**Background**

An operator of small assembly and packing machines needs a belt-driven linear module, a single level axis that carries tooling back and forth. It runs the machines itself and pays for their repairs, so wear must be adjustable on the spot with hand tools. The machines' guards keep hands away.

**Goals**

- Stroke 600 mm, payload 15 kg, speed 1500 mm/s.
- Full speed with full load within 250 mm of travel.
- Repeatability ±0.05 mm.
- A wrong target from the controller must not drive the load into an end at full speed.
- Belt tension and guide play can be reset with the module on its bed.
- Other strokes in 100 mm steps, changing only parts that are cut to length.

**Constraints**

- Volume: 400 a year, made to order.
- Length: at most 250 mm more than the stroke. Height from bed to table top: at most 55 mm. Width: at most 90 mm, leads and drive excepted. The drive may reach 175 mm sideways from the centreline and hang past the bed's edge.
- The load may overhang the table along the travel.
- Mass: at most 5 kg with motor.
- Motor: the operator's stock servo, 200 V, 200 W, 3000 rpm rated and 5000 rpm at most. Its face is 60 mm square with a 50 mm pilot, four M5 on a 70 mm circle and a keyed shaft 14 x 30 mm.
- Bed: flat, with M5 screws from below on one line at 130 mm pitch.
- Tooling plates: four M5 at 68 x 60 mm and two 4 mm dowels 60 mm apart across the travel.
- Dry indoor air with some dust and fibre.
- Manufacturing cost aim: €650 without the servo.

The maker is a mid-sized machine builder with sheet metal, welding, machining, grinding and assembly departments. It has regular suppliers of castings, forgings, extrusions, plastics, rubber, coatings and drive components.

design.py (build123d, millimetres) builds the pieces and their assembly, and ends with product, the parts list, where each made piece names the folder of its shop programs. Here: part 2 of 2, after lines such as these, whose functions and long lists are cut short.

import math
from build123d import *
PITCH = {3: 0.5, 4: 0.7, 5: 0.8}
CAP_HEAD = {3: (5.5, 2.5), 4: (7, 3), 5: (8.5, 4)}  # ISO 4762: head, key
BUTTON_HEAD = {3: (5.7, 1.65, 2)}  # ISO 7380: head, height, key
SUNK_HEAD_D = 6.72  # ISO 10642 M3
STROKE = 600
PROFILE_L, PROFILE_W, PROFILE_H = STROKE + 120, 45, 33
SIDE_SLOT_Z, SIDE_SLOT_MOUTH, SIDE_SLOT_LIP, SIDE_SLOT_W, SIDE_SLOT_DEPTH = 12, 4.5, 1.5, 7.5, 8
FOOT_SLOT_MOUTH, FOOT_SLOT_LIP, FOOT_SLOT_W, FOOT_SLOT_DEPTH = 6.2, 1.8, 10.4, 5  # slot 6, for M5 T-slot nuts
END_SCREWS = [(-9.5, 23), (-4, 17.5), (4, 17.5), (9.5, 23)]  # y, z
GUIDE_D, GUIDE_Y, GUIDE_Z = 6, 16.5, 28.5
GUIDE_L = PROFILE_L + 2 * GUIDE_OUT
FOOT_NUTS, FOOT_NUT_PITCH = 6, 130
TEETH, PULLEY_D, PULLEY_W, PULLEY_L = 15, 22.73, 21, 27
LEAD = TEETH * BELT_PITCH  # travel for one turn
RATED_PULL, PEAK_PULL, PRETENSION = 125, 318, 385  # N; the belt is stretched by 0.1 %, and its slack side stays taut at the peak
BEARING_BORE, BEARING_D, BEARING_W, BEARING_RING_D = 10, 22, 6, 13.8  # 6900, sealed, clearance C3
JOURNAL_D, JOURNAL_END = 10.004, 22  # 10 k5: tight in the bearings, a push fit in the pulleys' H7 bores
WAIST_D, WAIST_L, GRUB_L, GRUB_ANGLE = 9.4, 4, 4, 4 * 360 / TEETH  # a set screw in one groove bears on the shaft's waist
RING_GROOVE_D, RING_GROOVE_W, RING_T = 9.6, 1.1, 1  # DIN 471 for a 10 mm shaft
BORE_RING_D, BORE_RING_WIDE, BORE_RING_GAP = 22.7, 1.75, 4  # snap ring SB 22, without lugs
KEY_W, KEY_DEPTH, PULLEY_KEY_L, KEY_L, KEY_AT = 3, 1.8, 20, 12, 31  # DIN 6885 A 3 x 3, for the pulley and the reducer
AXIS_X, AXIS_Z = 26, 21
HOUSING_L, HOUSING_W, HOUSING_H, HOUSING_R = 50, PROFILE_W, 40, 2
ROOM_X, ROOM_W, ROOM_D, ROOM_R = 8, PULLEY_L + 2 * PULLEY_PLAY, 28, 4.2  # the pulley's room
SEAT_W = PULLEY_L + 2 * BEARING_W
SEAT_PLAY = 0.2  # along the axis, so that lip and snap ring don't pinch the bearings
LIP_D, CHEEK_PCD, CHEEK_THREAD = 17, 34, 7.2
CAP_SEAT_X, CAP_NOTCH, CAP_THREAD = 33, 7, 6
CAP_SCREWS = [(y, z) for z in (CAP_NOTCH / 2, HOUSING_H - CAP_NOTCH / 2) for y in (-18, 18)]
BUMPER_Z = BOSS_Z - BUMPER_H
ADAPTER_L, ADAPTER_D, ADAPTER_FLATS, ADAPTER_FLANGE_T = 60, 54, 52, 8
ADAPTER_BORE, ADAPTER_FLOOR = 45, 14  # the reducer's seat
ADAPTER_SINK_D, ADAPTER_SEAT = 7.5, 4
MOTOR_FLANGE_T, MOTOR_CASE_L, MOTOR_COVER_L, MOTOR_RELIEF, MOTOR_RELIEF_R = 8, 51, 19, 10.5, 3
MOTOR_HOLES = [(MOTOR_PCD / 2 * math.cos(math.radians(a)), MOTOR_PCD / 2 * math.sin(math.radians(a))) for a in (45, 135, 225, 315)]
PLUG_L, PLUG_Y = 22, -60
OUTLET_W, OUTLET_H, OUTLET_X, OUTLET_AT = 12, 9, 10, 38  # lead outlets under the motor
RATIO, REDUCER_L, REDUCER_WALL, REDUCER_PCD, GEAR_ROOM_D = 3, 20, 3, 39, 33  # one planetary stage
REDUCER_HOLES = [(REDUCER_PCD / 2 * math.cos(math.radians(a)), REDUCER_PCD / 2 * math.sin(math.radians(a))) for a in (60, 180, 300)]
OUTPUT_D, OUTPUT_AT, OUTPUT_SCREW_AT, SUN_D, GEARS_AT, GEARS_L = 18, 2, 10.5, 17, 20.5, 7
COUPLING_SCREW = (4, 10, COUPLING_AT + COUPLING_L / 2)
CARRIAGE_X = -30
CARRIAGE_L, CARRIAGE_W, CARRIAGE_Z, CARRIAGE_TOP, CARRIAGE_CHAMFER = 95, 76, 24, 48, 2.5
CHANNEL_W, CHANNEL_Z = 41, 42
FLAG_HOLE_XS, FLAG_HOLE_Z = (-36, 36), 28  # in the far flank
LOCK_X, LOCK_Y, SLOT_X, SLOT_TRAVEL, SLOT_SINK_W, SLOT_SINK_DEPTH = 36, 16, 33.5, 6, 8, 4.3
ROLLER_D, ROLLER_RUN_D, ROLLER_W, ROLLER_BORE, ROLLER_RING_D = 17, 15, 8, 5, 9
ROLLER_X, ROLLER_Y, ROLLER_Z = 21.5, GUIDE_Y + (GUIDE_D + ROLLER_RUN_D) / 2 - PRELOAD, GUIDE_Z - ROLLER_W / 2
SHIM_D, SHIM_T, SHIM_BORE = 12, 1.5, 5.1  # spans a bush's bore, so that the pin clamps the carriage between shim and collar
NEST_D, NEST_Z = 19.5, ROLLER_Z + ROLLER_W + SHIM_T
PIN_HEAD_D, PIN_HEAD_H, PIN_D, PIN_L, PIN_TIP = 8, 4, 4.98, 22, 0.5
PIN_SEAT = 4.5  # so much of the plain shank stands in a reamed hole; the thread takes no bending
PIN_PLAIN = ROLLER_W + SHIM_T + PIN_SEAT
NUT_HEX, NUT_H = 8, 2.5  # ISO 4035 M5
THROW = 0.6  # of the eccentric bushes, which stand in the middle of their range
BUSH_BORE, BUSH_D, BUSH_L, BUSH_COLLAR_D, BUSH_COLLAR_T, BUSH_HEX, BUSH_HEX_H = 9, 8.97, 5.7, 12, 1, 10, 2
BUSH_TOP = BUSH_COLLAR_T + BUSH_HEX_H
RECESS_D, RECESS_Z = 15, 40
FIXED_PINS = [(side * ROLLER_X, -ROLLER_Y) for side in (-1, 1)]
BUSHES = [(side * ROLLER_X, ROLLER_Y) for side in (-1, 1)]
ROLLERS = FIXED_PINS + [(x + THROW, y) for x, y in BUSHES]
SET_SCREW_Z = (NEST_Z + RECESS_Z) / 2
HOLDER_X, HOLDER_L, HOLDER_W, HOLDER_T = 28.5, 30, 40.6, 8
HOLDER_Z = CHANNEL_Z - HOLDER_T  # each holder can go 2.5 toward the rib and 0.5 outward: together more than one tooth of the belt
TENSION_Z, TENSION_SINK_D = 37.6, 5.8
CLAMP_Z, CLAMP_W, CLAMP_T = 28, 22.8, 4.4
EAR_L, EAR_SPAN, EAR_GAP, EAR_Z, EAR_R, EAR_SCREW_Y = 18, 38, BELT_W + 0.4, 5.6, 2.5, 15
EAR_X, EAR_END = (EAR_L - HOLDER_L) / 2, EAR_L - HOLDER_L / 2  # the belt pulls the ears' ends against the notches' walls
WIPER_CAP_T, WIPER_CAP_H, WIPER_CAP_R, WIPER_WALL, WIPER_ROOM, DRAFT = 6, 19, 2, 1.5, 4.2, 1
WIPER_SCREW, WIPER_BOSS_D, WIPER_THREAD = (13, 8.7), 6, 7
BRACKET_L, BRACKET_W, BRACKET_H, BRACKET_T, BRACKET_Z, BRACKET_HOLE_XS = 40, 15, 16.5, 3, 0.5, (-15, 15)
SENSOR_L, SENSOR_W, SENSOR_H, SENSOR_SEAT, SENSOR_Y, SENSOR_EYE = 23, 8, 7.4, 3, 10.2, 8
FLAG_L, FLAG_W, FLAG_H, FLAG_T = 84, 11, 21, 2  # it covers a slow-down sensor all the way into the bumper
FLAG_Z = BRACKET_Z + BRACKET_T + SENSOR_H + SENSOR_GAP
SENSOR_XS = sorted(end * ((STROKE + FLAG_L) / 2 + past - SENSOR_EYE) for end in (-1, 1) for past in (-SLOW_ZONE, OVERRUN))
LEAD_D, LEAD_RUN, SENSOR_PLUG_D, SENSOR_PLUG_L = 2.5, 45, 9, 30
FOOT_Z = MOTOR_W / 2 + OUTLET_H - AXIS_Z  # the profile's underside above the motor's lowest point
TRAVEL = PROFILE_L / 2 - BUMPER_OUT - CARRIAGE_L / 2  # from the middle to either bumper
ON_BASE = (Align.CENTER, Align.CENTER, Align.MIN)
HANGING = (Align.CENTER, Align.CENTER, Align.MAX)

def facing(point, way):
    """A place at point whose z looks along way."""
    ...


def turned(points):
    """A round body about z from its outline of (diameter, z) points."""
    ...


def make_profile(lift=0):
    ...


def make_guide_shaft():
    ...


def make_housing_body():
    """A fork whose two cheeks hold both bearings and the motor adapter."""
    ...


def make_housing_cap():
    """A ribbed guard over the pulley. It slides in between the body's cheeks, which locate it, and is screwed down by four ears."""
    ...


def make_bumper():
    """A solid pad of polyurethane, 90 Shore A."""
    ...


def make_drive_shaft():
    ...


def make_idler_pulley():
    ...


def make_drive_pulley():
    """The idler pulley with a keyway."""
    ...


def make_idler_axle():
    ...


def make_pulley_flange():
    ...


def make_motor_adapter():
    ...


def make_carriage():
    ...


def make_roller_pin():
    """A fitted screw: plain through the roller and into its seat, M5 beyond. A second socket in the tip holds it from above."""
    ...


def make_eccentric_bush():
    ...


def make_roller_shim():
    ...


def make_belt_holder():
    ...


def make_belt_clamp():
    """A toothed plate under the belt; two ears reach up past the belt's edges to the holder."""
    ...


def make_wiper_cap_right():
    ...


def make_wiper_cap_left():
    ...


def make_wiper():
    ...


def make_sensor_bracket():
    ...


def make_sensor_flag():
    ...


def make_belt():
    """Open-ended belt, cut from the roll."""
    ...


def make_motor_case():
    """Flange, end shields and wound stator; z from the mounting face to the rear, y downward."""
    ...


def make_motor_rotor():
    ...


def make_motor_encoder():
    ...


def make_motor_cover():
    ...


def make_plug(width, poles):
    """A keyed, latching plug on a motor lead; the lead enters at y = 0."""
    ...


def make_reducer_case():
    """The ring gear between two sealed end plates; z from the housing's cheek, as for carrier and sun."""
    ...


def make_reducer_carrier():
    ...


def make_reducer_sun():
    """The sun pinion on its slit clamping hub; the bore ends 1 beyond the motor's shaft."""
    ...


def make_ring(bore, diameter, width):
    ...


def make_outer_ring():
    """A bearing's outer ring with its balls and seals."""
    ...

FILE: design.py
def make_roller():
    with BuildPart() as roller:
        with Locations((0, 0, ROLLER_W / 2)):
            Cylinder(ROLLER_D / 2, ROLLER_W - 1)
            Torus((ROLLER_RUN_D + GUIDE_D) / 2 + 0.1, GUIDE_D / 2 + 0.1, mode=Mode.SUBTRACT)
            Hole(ROLLER_RING_D / 2 + 0.01)
    return roller.part


def make_retaining_ring():
    with BuildPart() as ring:
        with BuildSketch():
            with Locations((-0.3, 0)):
                Circle(6.3)
            with Locations((6, -2), (6, 2)):
                Circle(1.5)
                Circle(0.75, mode=Mode.SUBTRACT)
            Circle(RING_GROOVE_D / 2, mode=Mode.SUBTRACT)
            Rectangle(10, 1.2, align=(Align.MIN, Align.CENTER), mode=Mode.SUBTRACT)
        extrude(amount=RING_T)
    return ring.part


def make_bore_ring():
    with BuildPart() as ring:
        Cylinder(BORE_RING_D / 2, RING_T, align=ON_BASE)
        Hole(BORE_RING_D / 2 - BORE_RING_WIDE)
        Box(BORE_RING_D, BORE_RING_GAP, RING_T, align=(Align.MIN, Align.CENTER, Align.MIN), mode=Mode.SUBTRACT)
    return ring.part


def make_key(length):
    with BuildPart() as key:
        with BuildSketch(Plane.YZ):
            SlotOverall(length, KEY_W, rotation=90)
        extrude(amount=KEY_W)
    return key.part


def make_roller_nut():
    corners = NUT_HEX / math.cos(math.radians(30))
    blank = turned([(5, 0), (NUT_HEX - 0.1, 0), (corners + 0.1, 0.5), (corners + 0.1, NUT_H - 0.5), (NUT_HEX - 0.1, NUT_H), (5, NUT_H)])
    with BuildPart() as nut:
        add(blank)
        with BuildSketch():
            RegularPolygon(corners / 2, 6)
        extrude(amount=NUT_H, mode=Mode.INTERSECT)
    return nut.part


def make_foot_nut():
    """A T-slot nut for the machine's own screws; z = 0 bears on the slot's lips."""
    with BuildPart() as nut:
        Box(12, FOOT_SLOT_W - 0.4, 3, align=ON_BASE)
        Box(12, FOOT_SLOT_MOUTH - 0.2, FOOT_SLOT_LIP - 0.1, align=HANGING)
        Hole(5 / 2)
    return nut.part


def make_side_nut():
    """A T-slot nut; z = 0 bears on the slot's lips."""
    with BuildPart() as nut:
        Box(8, SIDE_SLOT_W - 0.5, 3.5, align=HANGING)
        Box(8, SIDE_SLOT_MOUTH - 0.3, 1.2, align=ON_BASE)
        Hole(3 / 2)
    return nut.part


def make_sensor():
    with BuildPart() as sensor:
        Box(SENSOR_L, SENSOR_W, SENSOR_H, align=ON_BASE)
        fillet(sensor.edges().filter_by(Axis.Z), 1)
        with Locations((0, 0, SENSOR_H)):
            CounterBoreHole(3.1 / 2, 3, SENSOR_H - SENSOR_SEAT)
        with Locations((SENSOR_EYE, 0, SENSOR_H)):  # the sensing face
            Hole(2.5, 0.2)
    return sensor.part


def make_sensor_plug():
    """A moulded M8 plug, keyed by the places of its three pins; the lead enters at z = 0."""
    body = turned([(0, 0), (2 * LEAD_D, 0), (SENSOR_PLUG_D, 8), (SENSOR_PLUG_D, SENSOR_PLUG_L - 7), (8, SENSOR_PLUG_L - 7), (8, SENSOR_PLUG_L), (0, SENSOR_PLUG_L)])
    with BuildPart() as plug:
        add(body)
        with BuildSketch(Plane.XY.offset(SENSOR_PLUG_L)):
            Circle(2.8)
            with PolarLocations(1.7, 3, angular_range=270):
                Circle(0.5, mode=Mode.SUBTRACT)
        extrude(amount=-6, mode=Mode.SUBTRACT)
    return plug.part


def make_screw(outline, key, socket):
    """A socket screw from its outline of (diameter, z) points, from the tip to the top."""
    body = turned([(0, outline[0][1]), *outline, (0, outline[-1][1])])
    with BuildPart() as screw:
        add(body)
        with BuildSketch(Plane.XY.offset(outline[-1][1])):
            RegularPolygon(key / 2, 6, major_radius=False)
        extrude(amount=-socket, mode=Mode.SUBTRACT)
    return screw.part


def screw_tip(size, length):
    return [(0.76 * size, -length), (size, 0.12 * size - length)]


def make_cap_screw(size, length):
    head, key = CAP_HEAD[size]
    return make_screw([*screw_tip(size, length), (size, 0), (head, 0), (head, 0.9 * size), (0.9 * head, size)], key, 0.55 * size)


def make_button_screw(size, length):
    head, height, key = BUTTON_HEAD[size]
    return make_screw([*screw_tip(size, length), (size, 0), (head, 0), (head, 0.15 * height), (0.9 * head, 0.4 * height), (0.45 * head, height)], key, 0.6 * height)


def make_sunk_screw(length):
    return make_screw([*screw_tip(3, length), (3, (3 - SUNK_HEAD_D) / 2), (SUNK_HEAD_D, 0)], 2, 1.3)


def make_set_screw(length):
    return make_screw([*screw_tip(3, length), (3, 0)], 1.5, 2)


def copies(name, count, first=1):
    return [f"{name}-{k}" for k in range(first, first + count)]


if __name__ == "__main__":
    beam = Location((0, 0, FOOT_Z))
    ends = [beam * Pos(-PROFILE_L / 2, 0) * Rot(Z=180), beam * Pos(PROFILE_L / 2, 0)]  # drive, idler
    shaft_x, shaft_z = PROFILE_L / 2 + AXIS_X, FOOT_Z + AXIS_Z
    drive, idler = [Plane((end * shaft_x, 0, shaft_z), x_dir=(0, 0, 1), z_dir=(0, -1, 0)).location for end in (-1, 1)]
    shaft_sides = [shaft * Rot(X=turn) for shaft in (drive, idler) for turn in (0, 180)]  # near and far on each
    cheek = Plane((-shaft_x, -HOUSING_W / 2, shaft_z), x_dir=(-1, 0, 0), z_dir=(0, -1, 0)).location
    motor = cheek * Pos(Z=ADAPTER_L)
    slide = beam * Pos(CARRIAGE_X, 0)
    slide_ends = [slide * Rot(Z=180), slide]
    holders = [end * Pos(HOLDER_X, 0) for end in slide_ends]
    right_caps = [end * Plane.YZ.offset(CARRIAGE_L / 2).location * Pos(GUIDE_Y, GUIDE_Z) for end in slide_ends]
    left_caps = [place * Pos(-2 * GUIDE_Y, 0) for place in right_caps]
    brackets = [beam * Pos(x, PROFILE_W / 2, BRACKET_Z) for x in SENSOR_XS]
    sensors = [place * Pos(0, SENSOR_Y, BRACKET_T) * Rot(Z=180 * (x < 0)) for place, x in zip(brackets, SENSOR_XS)]  # each lead leaves toward the middle
    plugs = [Pos(x, PROFILE_W / 2 + SENSOR_Y, SENSOR_PLUG_D / 2) * Rot(Z=180 * (x < 0)) * Pos(-SENSOR_L / 2 - LEAD_RUN, 0) * Rot(Y=-90) for x in SENSOR_XS]
    grubs = [shaft * Rot(Z=GRUB_ANGLE) * Pos(WAIST_D / 2 + GRUB_L, 0) * Rot(Y=90) for shaft in (drive, shaft_sides[3])]  # toward the noses
    outward = Rot(X=-90)  # z toward the far side

    guide_shaft, housing_body, housing_cap, bumper = make_guide_shaft(), make_housing_body(), make_housing_cap(), make_bumper()
    pulley_flange, retaining_ring, bore_ring = make_pulley_flange(), make_retaining_ring(), make_bore_ring()
    inner_ring, outer_ring = make_ring(BEARING_BORE, BEARING_RING_D, BEARING_W), make_outer_ring()
    roller, roller_ring = make_roller(), make_ring(ROLLER_BORE, ROLLER_RING_D, ROLLER_W)
    roller_pin, roller_shim, eccentric_bush, roller_nut = make_roller_pin(), make_roller_shim(), make_eccentric_bush(), make_roller_nut()
    belt_holder, belt_clamp = make_belt_holder(), make_belt_clamp()
    wiper_cap_right, wiper_cap_left, wiper = make_wiper_cap_right(), make_wiper_cap_left(), make_wiper()
    sensor_bracket, sensor, sensor_plug, side_nut, foot_nut = make_sensor_bracket(), make_sensor(), make_sensor_plug(), make_side_nut(), make_foot_nut()
    cap_screw = {size: make_cap_screw(*size) for size in ((3, 6), (3, 8), (3, 12), (3, 25), (3, 40), (4, 8), (4, 10), (4, 16), (5, 16))}
    button_screw, hub_screw = make_button_screw(3, 8), make_set_screw(GRUB_L)
    clamp_screw, wiper_screw, set_screw = make_sunk_screw(8), make_sunk_screw(12), make_set_screw(6)

    assembly = Compound(children=[
        beam * make_profile(),  # Profile-1
        *[beam * Location((0, side * GUIDE_Y, GUIDE_Z), (0, 90, 0)) * guide_shaft for side in (-1, 1)],  # Guide shaft
        *[beam * Pos((k - (FOOT_NUTS - 1) / 2) * FOOT_NUT_PITCH, 0, FOOT_SLOT_LIP) * foot_nut for k in range(FOOT_NUTS)],  # Foot nut
        *[end * housing_body for end in ends],  # Housing body
        *[end * facing((ROOM_X, y, z), (1, 0, 0)) * cap_screw[4, 16] for end in ends for y, z in END_SCREWS],  # Body screw
        *[end * housing_cap for end in ends],  # Housing cap
        *[end * facing((CAP_SEAT_X, y, z), (1, 0, 0)) * cap_screw[3, 8] for end in ends for y, z in CAP_SCREWS],  # Cap screw
        *[end * Pos(Z=BUMPER_Z) * bumper for end in ends],  # Bumper
        drive * make_drive_pulley(),  # Drive pulley-1
        drive * make_drive_shaft(),  # Drive shaft-1
        drive * Pos(BEARING_BORE / 2 - KEY_DEPTH, 0) * make_key(PULLEY_KEY_L),  # Pulley key-1
        drive * Pos(BEARING_BORE / 2 - KEY_DEPTH, 0, KEY_AT) * make_key(KEY_L),  # Key-1
        idler * make_idler_axle(),  # Idler axle-1
        shaft_sides[3] * make_idler_pulley(),  # Idler pulley-1
        *[place * hub_screw for place in (*grubs, cheek * Pos(JOURNAL_D / 2 + GRUB_L, 0, OUTPUT_SCREW_AT) * Rot(Y=90))],  # Hub screw
        *[side * Pos(Z=PULLEY_W / 2) * pulley_flange for side in shaft_sides],  # Pulley flange
        *[side * Pos(Z=PULLEY_L / 2) * inner_ring for side in shaft_sides],  # Bearing inner ring
        *[side * Pos(Z=PULLEY_L / 2) * outer_ring for side in shaft_sides],  # Bearing outer ring
        *[shaft_sides[k] * Pos(Z=SEAT_W / 2) * retaining_ring for k in (0, 1, 3)],  # Retaining ring
        *[end * Pos(AXIS_X, (SEAT_W + SEAT_PLAY) / 2, AXIS_Z) * outward * bore_ring for end in ends],  # Bore ring
        beam * Pos(Z=AXIS_Z) * make_belt(),  # Belt-1
        cheek * make_motor_adapter(),  # Motor adapter-1
        *[cheek * Rot(Z=angle) * Pos(CHEEK_PCD / 2, 0, ADAPTER_SEAT) * cap_screw[4, 10] for angle in (0, 120, 240)],  # Adapter screw
        cheek * make_reducer_case(),  # Reducer case-1
        cheek * make_reducer_carrier(),  # Reducer carrier-1
        cheek * make_reducer_sun(),  # Reducer sun-1
        *[cheek * Pos(x, y, ADAPTER_FLOOR + REDUCER_L) * cap_screw[3, 25] for x, y in REDUCER_HOLES],  # Reducer screw
        cheek * facing(COUPLING_SCREW, (1, 0, 0)) * cap_screw[3, 12],  # Coupling screw-1
        motor * make_motor_case(),  # Motor case-1
        motor * make_motor_rotor(),  # Motor rotor-1
        motor * Pos(Z=MOTOR_CASE_L) * make_motor_encoder(),  # Motor encoder-1
        motor * Pos(Z=MOTOR_CASE_L) * make_motor_cover(),  # Motor cover-1
        *[motor * Pos(x, y, MOTOR_FLANGE_T) * cap_screw[5, 16] for x, y in MOTOR_HOLES],  # Motor screw
        Location((-shaft_x - OUTLET_X, PLUG_Y, 0)) * make_plug(10, 4),  # Power plug-1
        Location((-shaft_x + OUTLET_X, PLUG_Y, 0)) * make_plug(14, 6),  # Encoder plug-1
        slide * make_carriage(),  # Carriage-1
        *[slide * Pos(x, y, RECESS_Z) * eccentric_bush for x, y in BUSHES],  # Eccentric bush
        *[slide * Pos(x, y + BUSH_D / 2 + 6, SET_SCREW_Z) * outward * set_screw for x, y in BUSHES],  # Set screw
        *[slide * Pos(x, y, NEST_Z - SHIM_T) * roller_shim for x, y in ROLLERS],  # Roller shim
        *[slide * Pos(x, y, ROLLER_Z) * roller_ring for x, y in ROLLERS],  # Roller inner ring
        *[slide * Pos(x, y, ROLLER_Z) * roller for x, y in ROLLERS],  # Roller
        *[slide * Location((x, y, ROLLER_Z), (180, 0, 0)) * roller_pin for x, y in ROLLERS],  # Roller pin
        *[slide * Pos(x + THROW, y, RECESS_Z + BUSH_TOP) * roller_nut for x, y in BUSHES],  # Roller nut
        *[place * Pos(Z=HOLDER_Z) * belt_holder for place in holders],  # Belt holder
        *[place * Pos(Z=CLAMP_Z) * belt_clamp for place in holders],  # Belt clamp
        *[place * Pos(EAR_X, side * EAR_SCREW_Y, CHANNEL_Z) * clamp_screw for place in holders for side in (-1, 1)],  # Clamp screw
        *[place * facing((HOLDER_L / 2, 0, TENSION_Z), (1, 0, 0)) * cap_screw[3, 40] for place in holders],  # Tension screw
        *[end * Pos(LOCK_X, side * LOCK_Y, CARRIAGE_TOP - SLOT_SINK_DEPTH) * cap_screw[4, 8] for end in slide_ends for side in (-1, 1)],  # Lock screw
        *[place * wiper_cap_right for place in right_caps],  # Wiper cap right
        *[place * wiper_cap_left for place in left_caps],  # Wiper cap left
        *[place * wiper for right, left in zip(right_caps, left_caps) for place in (right, left * Rot(Z=180))],  # Wiper
        *[place * Pos(side * WIPER_SCREW[0], WIPER_SCREW[1], WIPER_CAP_T) * wiper_screw for pair in zip(right_caps, left_caps) for place, side in zip(pair, (1, -1))],  # Wiper screw
        slide * Location((0, CARRIAGE_W / 2 + FLAG_T, FLAG_Z), (0, 0, 180)) * make_sensor_flag(),  # Sensor flag-1
        *[slide * Pos(x, CARRIAGE_W / 2 + FLAG_T, FLAG_HOLE_Z) * outward * button_screw for x in FLAG_HOLE_XS],  # Flag screw
        *[place * sensor_bracket for place in brackets],  # Sensor bracket
        *[place * Pos(x, -SIDE_SLOT_LIP, SIDE_SLOT_Z - BRACKET_Z) * outward * side_nut for place in brackets for x in BRACKET_HOLE_XS],  # Side nut
        *[place * Pos(x, BRACKET_T, SIDE_SLOT_Z - BRACKET_Z) * outward * button_screw for place in brackets for x in BRACKET_HOLE_XS],  # Bracket screw
        *[place * sensor for place in sensors],  # Sensor
        *[place * Pos(Z=SENSOR_SEAT) * cap_screw[3, 6] for place in sensors],  # Sensor screw
        *[place * sensor_plug for place in plugs],  # Sensor plug
    ])

    X, Y, Z = [1, 0, 0], [0, 1, 0], [0, 0, 1]
    LEFT, NEAR, DOWN = [-1, 0, 0], [0, -1, 0], [0, 0, -1]
    DARK, BRIGHT = "#4a4a4c anodised aluminium", "stainless steel"
    SERVO = "AC servo motor 60 mm, 200 V 200 W, 0.64 Nm, 3000 rpm rated and 5000 at most, 17-bit encoder"
    REDUCER = "planetary reducer 3:1 for building in, 45 x 20, sealed, 6 Nm, 8 arcmin, clamping input 14, keyed hollow output 10"
    TRACK_ROLLER = "track roller bearing LFR50/5-6 2RS, 5 x 17 x 8"

    def put(names, way, travel=40):
        return {"put": [names] if isinstance(names, str) else names, "from": way, "travel": travel}

    def thread(size, start, end, male=False):
        return {"male": male, "d": size, "pitch": PITCH[size], "from": start, "to": end}

    def bearing(k):
        return [f"Bearing inner ring-{k}", f"Bearing outer ring-{k}"]

    def flanged(pulley, k):
        return [{"put": [pulley]}, put(f"Pulley flange-{k}", NEAR), put(f"Pulley flange-{k + 1}", Y)]

    def sensor_lead(place, plug):
        """From a sensor's back straight past its bracket's edge, then down to the plug, away from the flag's path."""
        along, way = list(-Plane(place).x_dir), (place * Pos(-SENSOR_L / 2, 0, SENSOR_H / 2), place * Pos(-BRACKET_L / 2 - 2, 0, SENSOR_H / 2), plug)
        return {"d": LEAD_D, "finish": "black rubber", "through": [["frame", list(point.position), along] for point in way]}

    def motor_lead(side, diameter):
        x, y = -shaft_x + side * OUTLET_X, -HOUSING_W / 2 - ADAPTER_L - OUTLET_AT
        return {"d": diameter, "finish": "black rubber", "through": [["frame", [x, y, OUTLET_H / 2], Y], ["frame", [x, PLUG_Y, OUTLET_H / 2], Y]]}

    product = {
        "name": "Belt-driven linear module, 45 mm class, 600 mm stroke",
        "yearly": 400,
        "pieces": {
            "Profile": {"folder": "profile", "material": "aluminium 6063-T6", "finish": "#b4b298 anodised aluminium", "set": True},
            "Guide shaft": {"folder": "guide_shaft", "material": "hardened shaft steel", "finish": "chrome"},
            "Housing body": {"folder": "housing_body", "material": "aluminium 6061-T6", "finish": DARK},
            "Housing cap": {"folder": "housing_cap", "material": "aluminium 6061-T6", "finish": DARK},
            "Bumper": {"folder": "bumper", "material": "TPU", "finish": "#9fe8fa plastic"},
            "Drive shaft": {"folder": "drive_shaft", "material": "steel C45", "finish": "blackened steel"},
            "Drive pulley": {"folder": "drive_pulley", "material": "aluminium 6061-T6", "finish": "#c8c8c8 anodised aluminium"},
            "Idler axle": {"folder": "idler_axle", "material": "stainless steel 303", "finish": BRIGHT},
            "Idler pulley": {"folder": "idler_pulley", "material": "aluminium 6061-T6", "finish": "#c8c8c8 anodised aluminium"},
            "Pulley flange": {"folder": "pulley_flange", "material": "aluminium 6061-T6", "finish": "aluminium"},
            "Motor adapter": {"folder": "motor_adapter", "material": "aluminium 6061-T6", "finish": DARK},
            "Carriage": {"folder": "carriage", "material": "aluminium 6061-T6", "finish": DARK,
                         "threads": [thread(5, [x, y, NEST_Z + PIN_SEAT + 1], [x, y, CARRIAGE_TOP]) for x, y in FIXED_PINS]},
            "Eccentric bush": {"folder": "eccentric_bush", "material": "stainless steel 303", "finish": BRIGHT},
            "Roller pin": {"folder": "roller_pin", "material": "alloy steel 42CrMo4", "finish": "blackened steel",
                           "threads": [thread(5, [0, 0, -PIN_PLAIN], [0, 0, -PIN_L], male=True)]},
            "Roller shim": {"folder": "roller_shim", "material": "stainless steel 303", "finish": BRIGHT},
            "Belt holder": {"folder": "belt_holder", "material": "aluminium 6061-T6", "finish": DARK},
            "Belt clamp": {"folder": "belt_clamp", "material": "aluminium 7075-T6", "finish": "aluminium"},
            "Wiper cap right": {"folder": "wiper_cap_right", "material": "acetal (POM)", "finish": "#969492 plastic"},
            "Wiper cap left": {"folder": "wiper_cap_left", "material": "acetal (POM)", "finish": "#969492 plastic"},
            "Wiper": {"folder": "wiper", "material": "felt", "finish": "grey felt"},
            "Sensor flag": {"folder": "sensor_flag", "material": "steel DC01", "finish": "zinc steel"},
            "Sensor bracket": {"folder": "sensor_bracket", "material": "steel DC01", "finish": "zinc steel"},
            "Belt": {"bought": "timing belt HTD 5M, 20 wide, open-ended, polyurethane with steel cords", "material": "TPU", "finish": "#3c3c3e rubber", "grams": 130},
            "Motor case": {"bought": SERVO, "material": "aluminium", "finish": "#b4b8c2 paint", "grams": 540},
            "Motor rotor": {"bought": SERVO, "material": "steel", "finish": "steel", "grams": 260},
            "Motor encoder": {"bought": SERVO, "material": "FR4", "finish": "green plastic", "grams": 30},
            "Motor cover": {"bought": SERVO, "material": "PA6-GF30", "finish": "black plastic", "grams": 45},
            "Power plug": {"bought": "motor power plug, 4-pole, keyed, 250 V 9 A", "material": "PA6", "finish": "white plastic", "grams": 4},
            "Encoder plug": {"bought": "signal plug, 6-pole, keyed", "material": "PA6", "finish": "white plastic", "grams": 5},
            "Reducer case": {"bought": REDUCER, "material": "steel", "finish": "blackened steel", "grams": 135},
            "Reducer carrier": {"bought": REDUCER, "material": "steel", "finish": "steel", "grams": 60,
                                "threads": [thread(3, [OUTPUT_D / 2, 0, OUTPUT_SCREW_AT], [BEARING_BORE / 2, 0, OUTPUT_SCREW_AT])]},
            "Reducer sun": {"bought": REDUCER, "material": "steel", "finish": "steel", "grams": 70,
                            "threads": [thread(3, [-0.5, *COUPLING_SCREW[1:]], [-10, *COUPLING_SCREW[1:]])]},
            "Bearing inner ring": {"bought": "BEARING 6900 2RS C3", "material": "bearing steel 100Cr6", "finish": "steel"},
            "Bearing outer ring": {"bought": "BEARING 6900 2RS C3", "material": "bearing steel 100Cr6", "finish": "steel"},
            "Roller inner ring": {"bought": TRACK_ROLLER, "material": "bearing steel 100Cr6", "finish": "steel", "grams": 3},
            "Roller": {"bought": TRACK_ROLLER, "material": "bearing steel 100Cr6", "finish": "steel", "grams": 7},
            "Retaining ring": {"bought": "circlip DIN 471 10 x 1", "material": "spring steel", "finish": "blackened steel", "grams": 0.4, "flexible": True},
            "Bore ring": {"bought": "snap ring for bores SB 22", "material": "spring steel", "finish": "blackened steel", "grams": 0.8, "flexible": True},
            "Key": {"bought": "parallel key DIN 6885 A 3 x 3 x 12", "material": "steel C45", "finish": "steel", "grams": 0.8},
            "Pulley key": {"bought": "parallel key DIN 6885 A 3 x 3 x 20", "material": "steel C45", "finish": "steel", "grams": 1.4},
            "Foot nut": {"bought": "T-slot nut M5", "material": "steel", "finish": "zinc steel", "grams": 2.5, "threads": [thread(5, [0, 0, 0.1 - FOOT_SLOT_LIP], [0, 0, 3])]},
            "Side nut": {"bought": "T-slot nut M3", "material": "steel", "finish": "zinc steel", "grams": 1.5, "threads": [thread(3, [0, 0, 1.2], [0, 0, -3.5])]},
            "Sensor": {"bought": "inductive proximity sensor, flat 23 x 8 x 7.4, top sensing 2.5 mm, NPN, 24 V 15 mA", "material": "PBT-GF30", "finish": "black plastic", "grams": 6},
            "Sensor plug": {"bought": "sensor plug M8, 3-pole, keyed, for 24 V supply and signal", "material": "PA6", "finish": "black plastic", "grams": 4},
            "Body screw": {"bought": "ISO4762 M4x16"},
            "Cap screw": {"bought": "ISO4762 M3x8", "finish": BRIGHT},
            "Adapter screw": {"bought": "ISO4762 M4x10"},
            "Coupling screw": {"bought": "ISO4762 M3x12"},
            "Motor screw": {"bought": "ISO4762 M5x16", "finish": BRIGHT},
            "Set screw": {"bought": "ISO4026 M3x6"},
            "Clamp screw": {"bought": "ISO10642 M3x8"},
            "Tension screw": {"bought": "ISO4762 M3x40", "finish": BRIGHT},
            "Lock screw": {"bought": "ISO4762 M4x8", "finish": BRIGHT},
            "Wiper screw": {"bought": "ISO10642 M3x12", "finish": BRIGHT},
            "Flag screw": {"bought": "ISO7380 M3x8"},
            "Bracket screw": {"bought": "ISO7380 M3x8"},
            "Sensor screw": {"bought": "ISO4762 M3x6"},
            "Hub screw": {"bought": "ISO4026 M3x4"},
            "Reducer screw": {"bought": "ISO4762 M3x25"},
            "Roller nut": {"bought": "ISO4035 M5", "finish": BRIGHT},
        },
        "bodies": {
            "frame": ["Profile-1"],
            "carriage": ["Carriage-1", "Sensor flag-1",
                         *[copy for name in ("Eccentric bush", "Roller nut", "Set screw", "Belt holder", "Belt clamp", "Tension screw", "Wiper cap right", "Wiper cap left", "Flag screw") for copy in copies(name, 2)],
                         *[copy for name in ("Roller shim", "Roller inner ring", "Roller pin", "Clamp screw", "Lock screw", "Wiper", "Wiper screw") for copy in copies(name, 4)]],
            "rotor": ["Motor rotor-1", "Reducer sun-1", "Coupling screw-1"],
            "drive shaft": ["Drive shaft-1", "Drive pulley-1", "Pulley key-1", "Key-1", "Reducer carrier-1", "Hub screw-1", "Hub screw-3",
                            *[copy for name in ("Pulley flange", "Bearing inner ring", "Retaining ring") for copy in copies(name, 2)]],
            "idler shaft": ["Idler axle-1", "Idler pulley-1", "Hub screw-2", "Retaining ring-3", *copies("Pulley flange", 2, 3), *copies("Bearing inner ring", 2, 3)],
            **{f"roller {k}": [f"Roller-{k}"] for k in range(1, 5)},
        },
        "joins": [
            *[[shaft, "Profile-1", "crimp"] for shaft in copies("Guide shaft", 2)],
            *[[f"Bumper-{k}", f"Housing body-{k}", "snap"] for k in (1, 2)],
            *[[f"Pulley flange-{k}", "Drive pulley-1" if k < 3 else "Idler pulley-1", "press"] for k in range(1, 5)],
            *[[f"Bearing inner ring-{k}", "Drive shaft-1" if k < 3 else "Idler axle-1", "press"] for k in range(1, 5)],
            ["Reducer sun-1", "Motor rotor-1", "clamp"],
        ],
        "joints": [
            {"name": "travel", "type": "slide", "on": "frame", "moves": "carriage", "at": [CARRIAGE_X, 0, FOOT_Z + GUIDE_Z], "axis": X,
             "range": [-TRAVEL - CARRIAGE_X, TRAVEL - CARRIAGE_X]},
            {"name": "drive pulley", "type": "hinge", "on": "frame", "moves": "drive shaft", "at": [-shaft_x, 0, shaft_z], "axis": Y},
            {"name": "motor", "type": "hinge", "on": "frame", "moves": "rotor", "at": [-shaft_x, 0, shaft_z], "axis": Y},
            {"name": "idler pulley", "type": "hinge", "on": "frame", "moves": "idler shaft", "at": [shaft_x, 0, shaft_z], "axis": Y},
            *[{"name": f"roller {k}", "type": "hinge", "on": "carriage", "moves": f"roller {k}", "at": [CARRIAGE_X + x, y, FOOT_Z + GUIDE_Z], "axis": Z}
              for k, (x, y) in enumerate(ROLLERS, 1)],
        ],
        # Each bumper can give by 5 before anything hard meets. It takes the peak pull within 2.5, and the full load at 300 mm/s (0.8 J) within 3.5
        "stops": [{"joint": "travel", "at": end * TRAVEL - CARRIAGE_X, "between": ["Carriage-1", f"Bumper-{k}"]} for k, end in ((1, -1), (2, 1))],
        "couples": [
            # Each belt end is fast in its clamp and runs round the pulley on its side
            {"follows": "drive pulley", "drive": "travel", "ratio": 360 / LEAD, "between": ["Drive pulley-1", "Belt clamp-1"], "belt": "Belt-1"},
            {"follows": "idler pulley", "drive": "travel", "ratio": 360 / LEAD, "between": ["Idler pulley-1", "Belt clamp-2"], "belt": "Belt-1"},
            {"follows": "motor", "drive": "drive pulley", "ratio": RATIO, "between": ["Reducer sun-1", "Reducer carrier-1"], "unit": True},
            *[{"follows": f"roller {k}", "drive": "travel", "between": [f"Roller-{k}", "Guide shaft-1" if k < 3 else "Guide shaft-2"], "friction": True} for k in range(1, 5)],
        ],
        # 1500 mm/s is 3600 rpm, where the motor gives 0.53 N m: through 3:1 at 95 %, 125 N on the pitch radius of 11.94 mm.
        # The drive's torque limit is 1.33 of the motor's 1.9 N m, which gives the peak pull and spares the belt's teeth.
        # The full load has 12 times the rotor's inertia, and reaches full speed in 200 mm at the rated pull.
        "drives": [{"joint": "travel", "by": ["Motor case-1", "Motor rotor-1"], "rated": RATED_PULL, "peak": PEAK_PULL, "speed": 1500, "brake": False}],
        # The payload holds for a level beam. Beside it the rollers bear a pitching moment of 5 N m in running and 11 N m in a halt:
        # 15 kg centred up to 25 above the table may be halted at the peak pull; a taller load takes a lower torque limit and speed.
        "tools": [{"on": "Carriage-1", "at": [CARRIAGE_X, 0, FOOT_Z + CARRIAGE_TOP], "payload_kg": 15}],
        # Rails, all from the servo drive and the controller in the machine's cabinet:
        #   200 V three-phase, 1.5 A rated and 4.6 A peak: drive outputs U, V, W and earth, power plug, 4 x 0.75 mm2 lead, motor
        #   5 V, 0.15 A: the drive's encoder port, encoder plug, shielded lead of three pairs, 17-bit encoder
        #   24 V, 60 mA: the drive's two limit and two speed-limit inputs, all normally closed, an M8 plug and a 3-core lead to each sensor
        # The cabinet has the drive's 10 A breaker and a 0.5 A fuse for the sensors. The motor's case is earthed through its lead;
        # the M4 holes in the drive housing's far cheek have bare threads for the frame's earth strap.
        # While a slow-down sensor is covered the drive allows 300 mm/s toward that end, whatever the target; from full speed and load
        # that takes under 70 mm with 5 ms of delay. The limit then stops it. The slow-down sensor at the motor's end is also the home switch.
        # There is no brake or fan. The machine's stop button makes the drive brake, then opens its safe-torque-off input.
        "cables": [motor_lead(-1, 6.5), motor_lead(1, 6), *map(sensor_lead, sensors, plugs)],
        "order": [
            {"put": ["Profile-1"]},
            put(copies("Guide shaft", 2), X, GUIDE_L + 10),

            put(copies("Foot nut", FOOT_NUTS) + copies("Side nut", 8), X, PROFILE_L),
            {"group": "carriage", "steps": [
                {"put": ["Carriage-1"]},
                put(copies("Eccentric bush", 2), Z),
                put(copies("Roller shim", 4), DOWN),
                *[put([f"Roller inner ring-{k}", f"Roller-{k}"], DOWN) for k in range(1, 5)],
                put(copies("Roller pin", 4), DOWN), put(copies("Roller nut", 2), Z)]},
            # On the rail, from above: each bush is turned by its hexagon and held by its set screw; its nut is then tightened against a key in the pin's tip
            put("@carriage", LEFT, PROFILE_L / 2 + CARRIAGE_L),
            put(copies("Set screw", 2), Y),
            put("Housing body-1", LEFT), put(copies("Body screw", 4), LEFT),
            put("Housing body-2", X), put(copies("Body screw", 4, 5), X),
            # At each end one bearing goes down the bore to the lip, the pulley between the cheeks, and the shaft through both
            put(bearing(2), NEAR, 50),
            {"group": "drive", "steps": flanged("Drive pulley-1", 1)}, put("@drive", LEFT, 50),
            {"group": "shaft", "steps": [{"put": ["Drive shaft-1"]}, put(bearing(1), NEAR), put("Retaining ring-1", NEAR), put(["Pulley key-1", "Key-1"], Z)]},
            put("@shaft", NEAR, 60), put("Bore ring-1", NEAR), put("Retaining ring-2", Y),
            put(bearing(3), Y, 50),
            {"group": "idler", "steps": flanged("Idler pulley-1", 3)}, put("@idler", X, 50),
            put("Idler axle-1", NEAR, 60), put(bearing(4), Y), put("Bore ring-2", Y), put("Retaining ring-3", Y),
            *[put(f"Hub screw-{k}", list(Plane(place).z_dir)) for k, place in enumerate(grubs, 1)],
            {"put": ["Belt-1"], "in_place": "threaded"},
            *[step for k, way in ((1, LEFT), (2, X)) for step in (
                {"group": f"belt end {k}", "steps": [{"put": [f"Belt clamp-{k}"]}, put(f"Belt holder-{k}", Z), put(copies("Clamp screw", 2, 2 * k - 1), Z)]},
                put(f"@belt end {k}", way))],
            # With the carriage run up to a housing, the driver reaches the tension screw through it; the lock screws are tightened after that
            put(copies("Lock screw", 4), Z),
            put("Tension screw-1", LEFT, 50), put("Tension screw-2", X, 50),
            *[step for k, way in ((1, LEFT), (2, X)) for step in (
                put(f"Housing cap-{k}", way), put(copies("Cap screw", 4, 4 * k - 3), way),
                put(copies("Wiper", 2, 2 * k - 1), way), put([f"Wiper cap right-{k}", f"Wiper cap left-{k}"], way), put(copies("Wiper screw", 2, 2 * k - 1), way))],
            put(copies("Bumper", 2), Z),
            put("Motor adapter-1", NEAR), put(copies("Adapter screw", 3), NEAR, 70),
            put(["Reducer case-1", "Reducer carrier-1", "Reducer sun-1"], NEAR, 70), put(copies("Reducer screw", 3), NEAR, 70), put("Hub screw-3", LEFT),
            put(["Motor case-1", "Motor rotor-1", "Motor encoder-1", "Motor cover-1"], NEAR), put(copies("Motor screw", 4), NEAR, 90),
            put("Coupling screw-1", LEFT),  # it comes in the sun's hub, and is only tightened through the window
            put(["Power plug-1", "Encoder plug-1"], DOWN),  # they come on the motor's leads
            put("Sensor flag-1", Y), put(copies("Flag screw", 2), Y),
            put(copies("Sensor bracket", 4), Y), put(copies("Bracket screw", 8), Y),
            put(copies("Sensor", 4), Z), put(copies("Sensor screw", 4), Z),
            put(copies("Sensor plug", 4), Y),  # they come on the sensors' leads
        ],
        "show": [
            {"move": {"travel": STROKE / 2 - CARRIAGE_X}, "seconds": 1.2},
            {"move": {"travel": -STROKE / 2 - CARRIAGE_X}, "seconds": 1.6},
            {"move": {"travel": -100}, "seconds": 0.8},
            {"move": {"travel": 100}, "seconds": 0.8},
            {"move": {"travel": STROKE / 2 - CARRIAGE_X}, "seconds": 0.8},
            {"move": {"travel": 0}, "seconds": 1},
        ],
        "carries": [{"on": ["Carriage-1"], "newtons": 150}],
        "stands": False,  # bolted into a machine, with the motor past the edge of its bed; the machine's guards keep hands from belt and carriage
        "mounted": ["Profile-1", *copies("Foot nut", FOOT_NUTS)],
        "spec": {
            "grams": 4300,
            "volts": 200, "watts": 200,
            "loads": [{"on": "Belt clamp-1", "newtons": PRETENSION + PEAK_PULL, "way": LEFT},
                      {"on": "Drive pulley-1", "newtons": 2 * PRETENSION + PEAK_PULL, "way": X, "at": [-shaft_x, 0, shaft_z]},
                      {"on": "Idler pulley-1", "newtons": 2 * (PRETENSION + PEAK_PULL), "way": LEFT, "at": [shaft_x, 0, shaft_z]}],
            "mates": [["Motor adapter-1", "PCD 70"], ["Carriage-1", "M5"]],
        },
    }
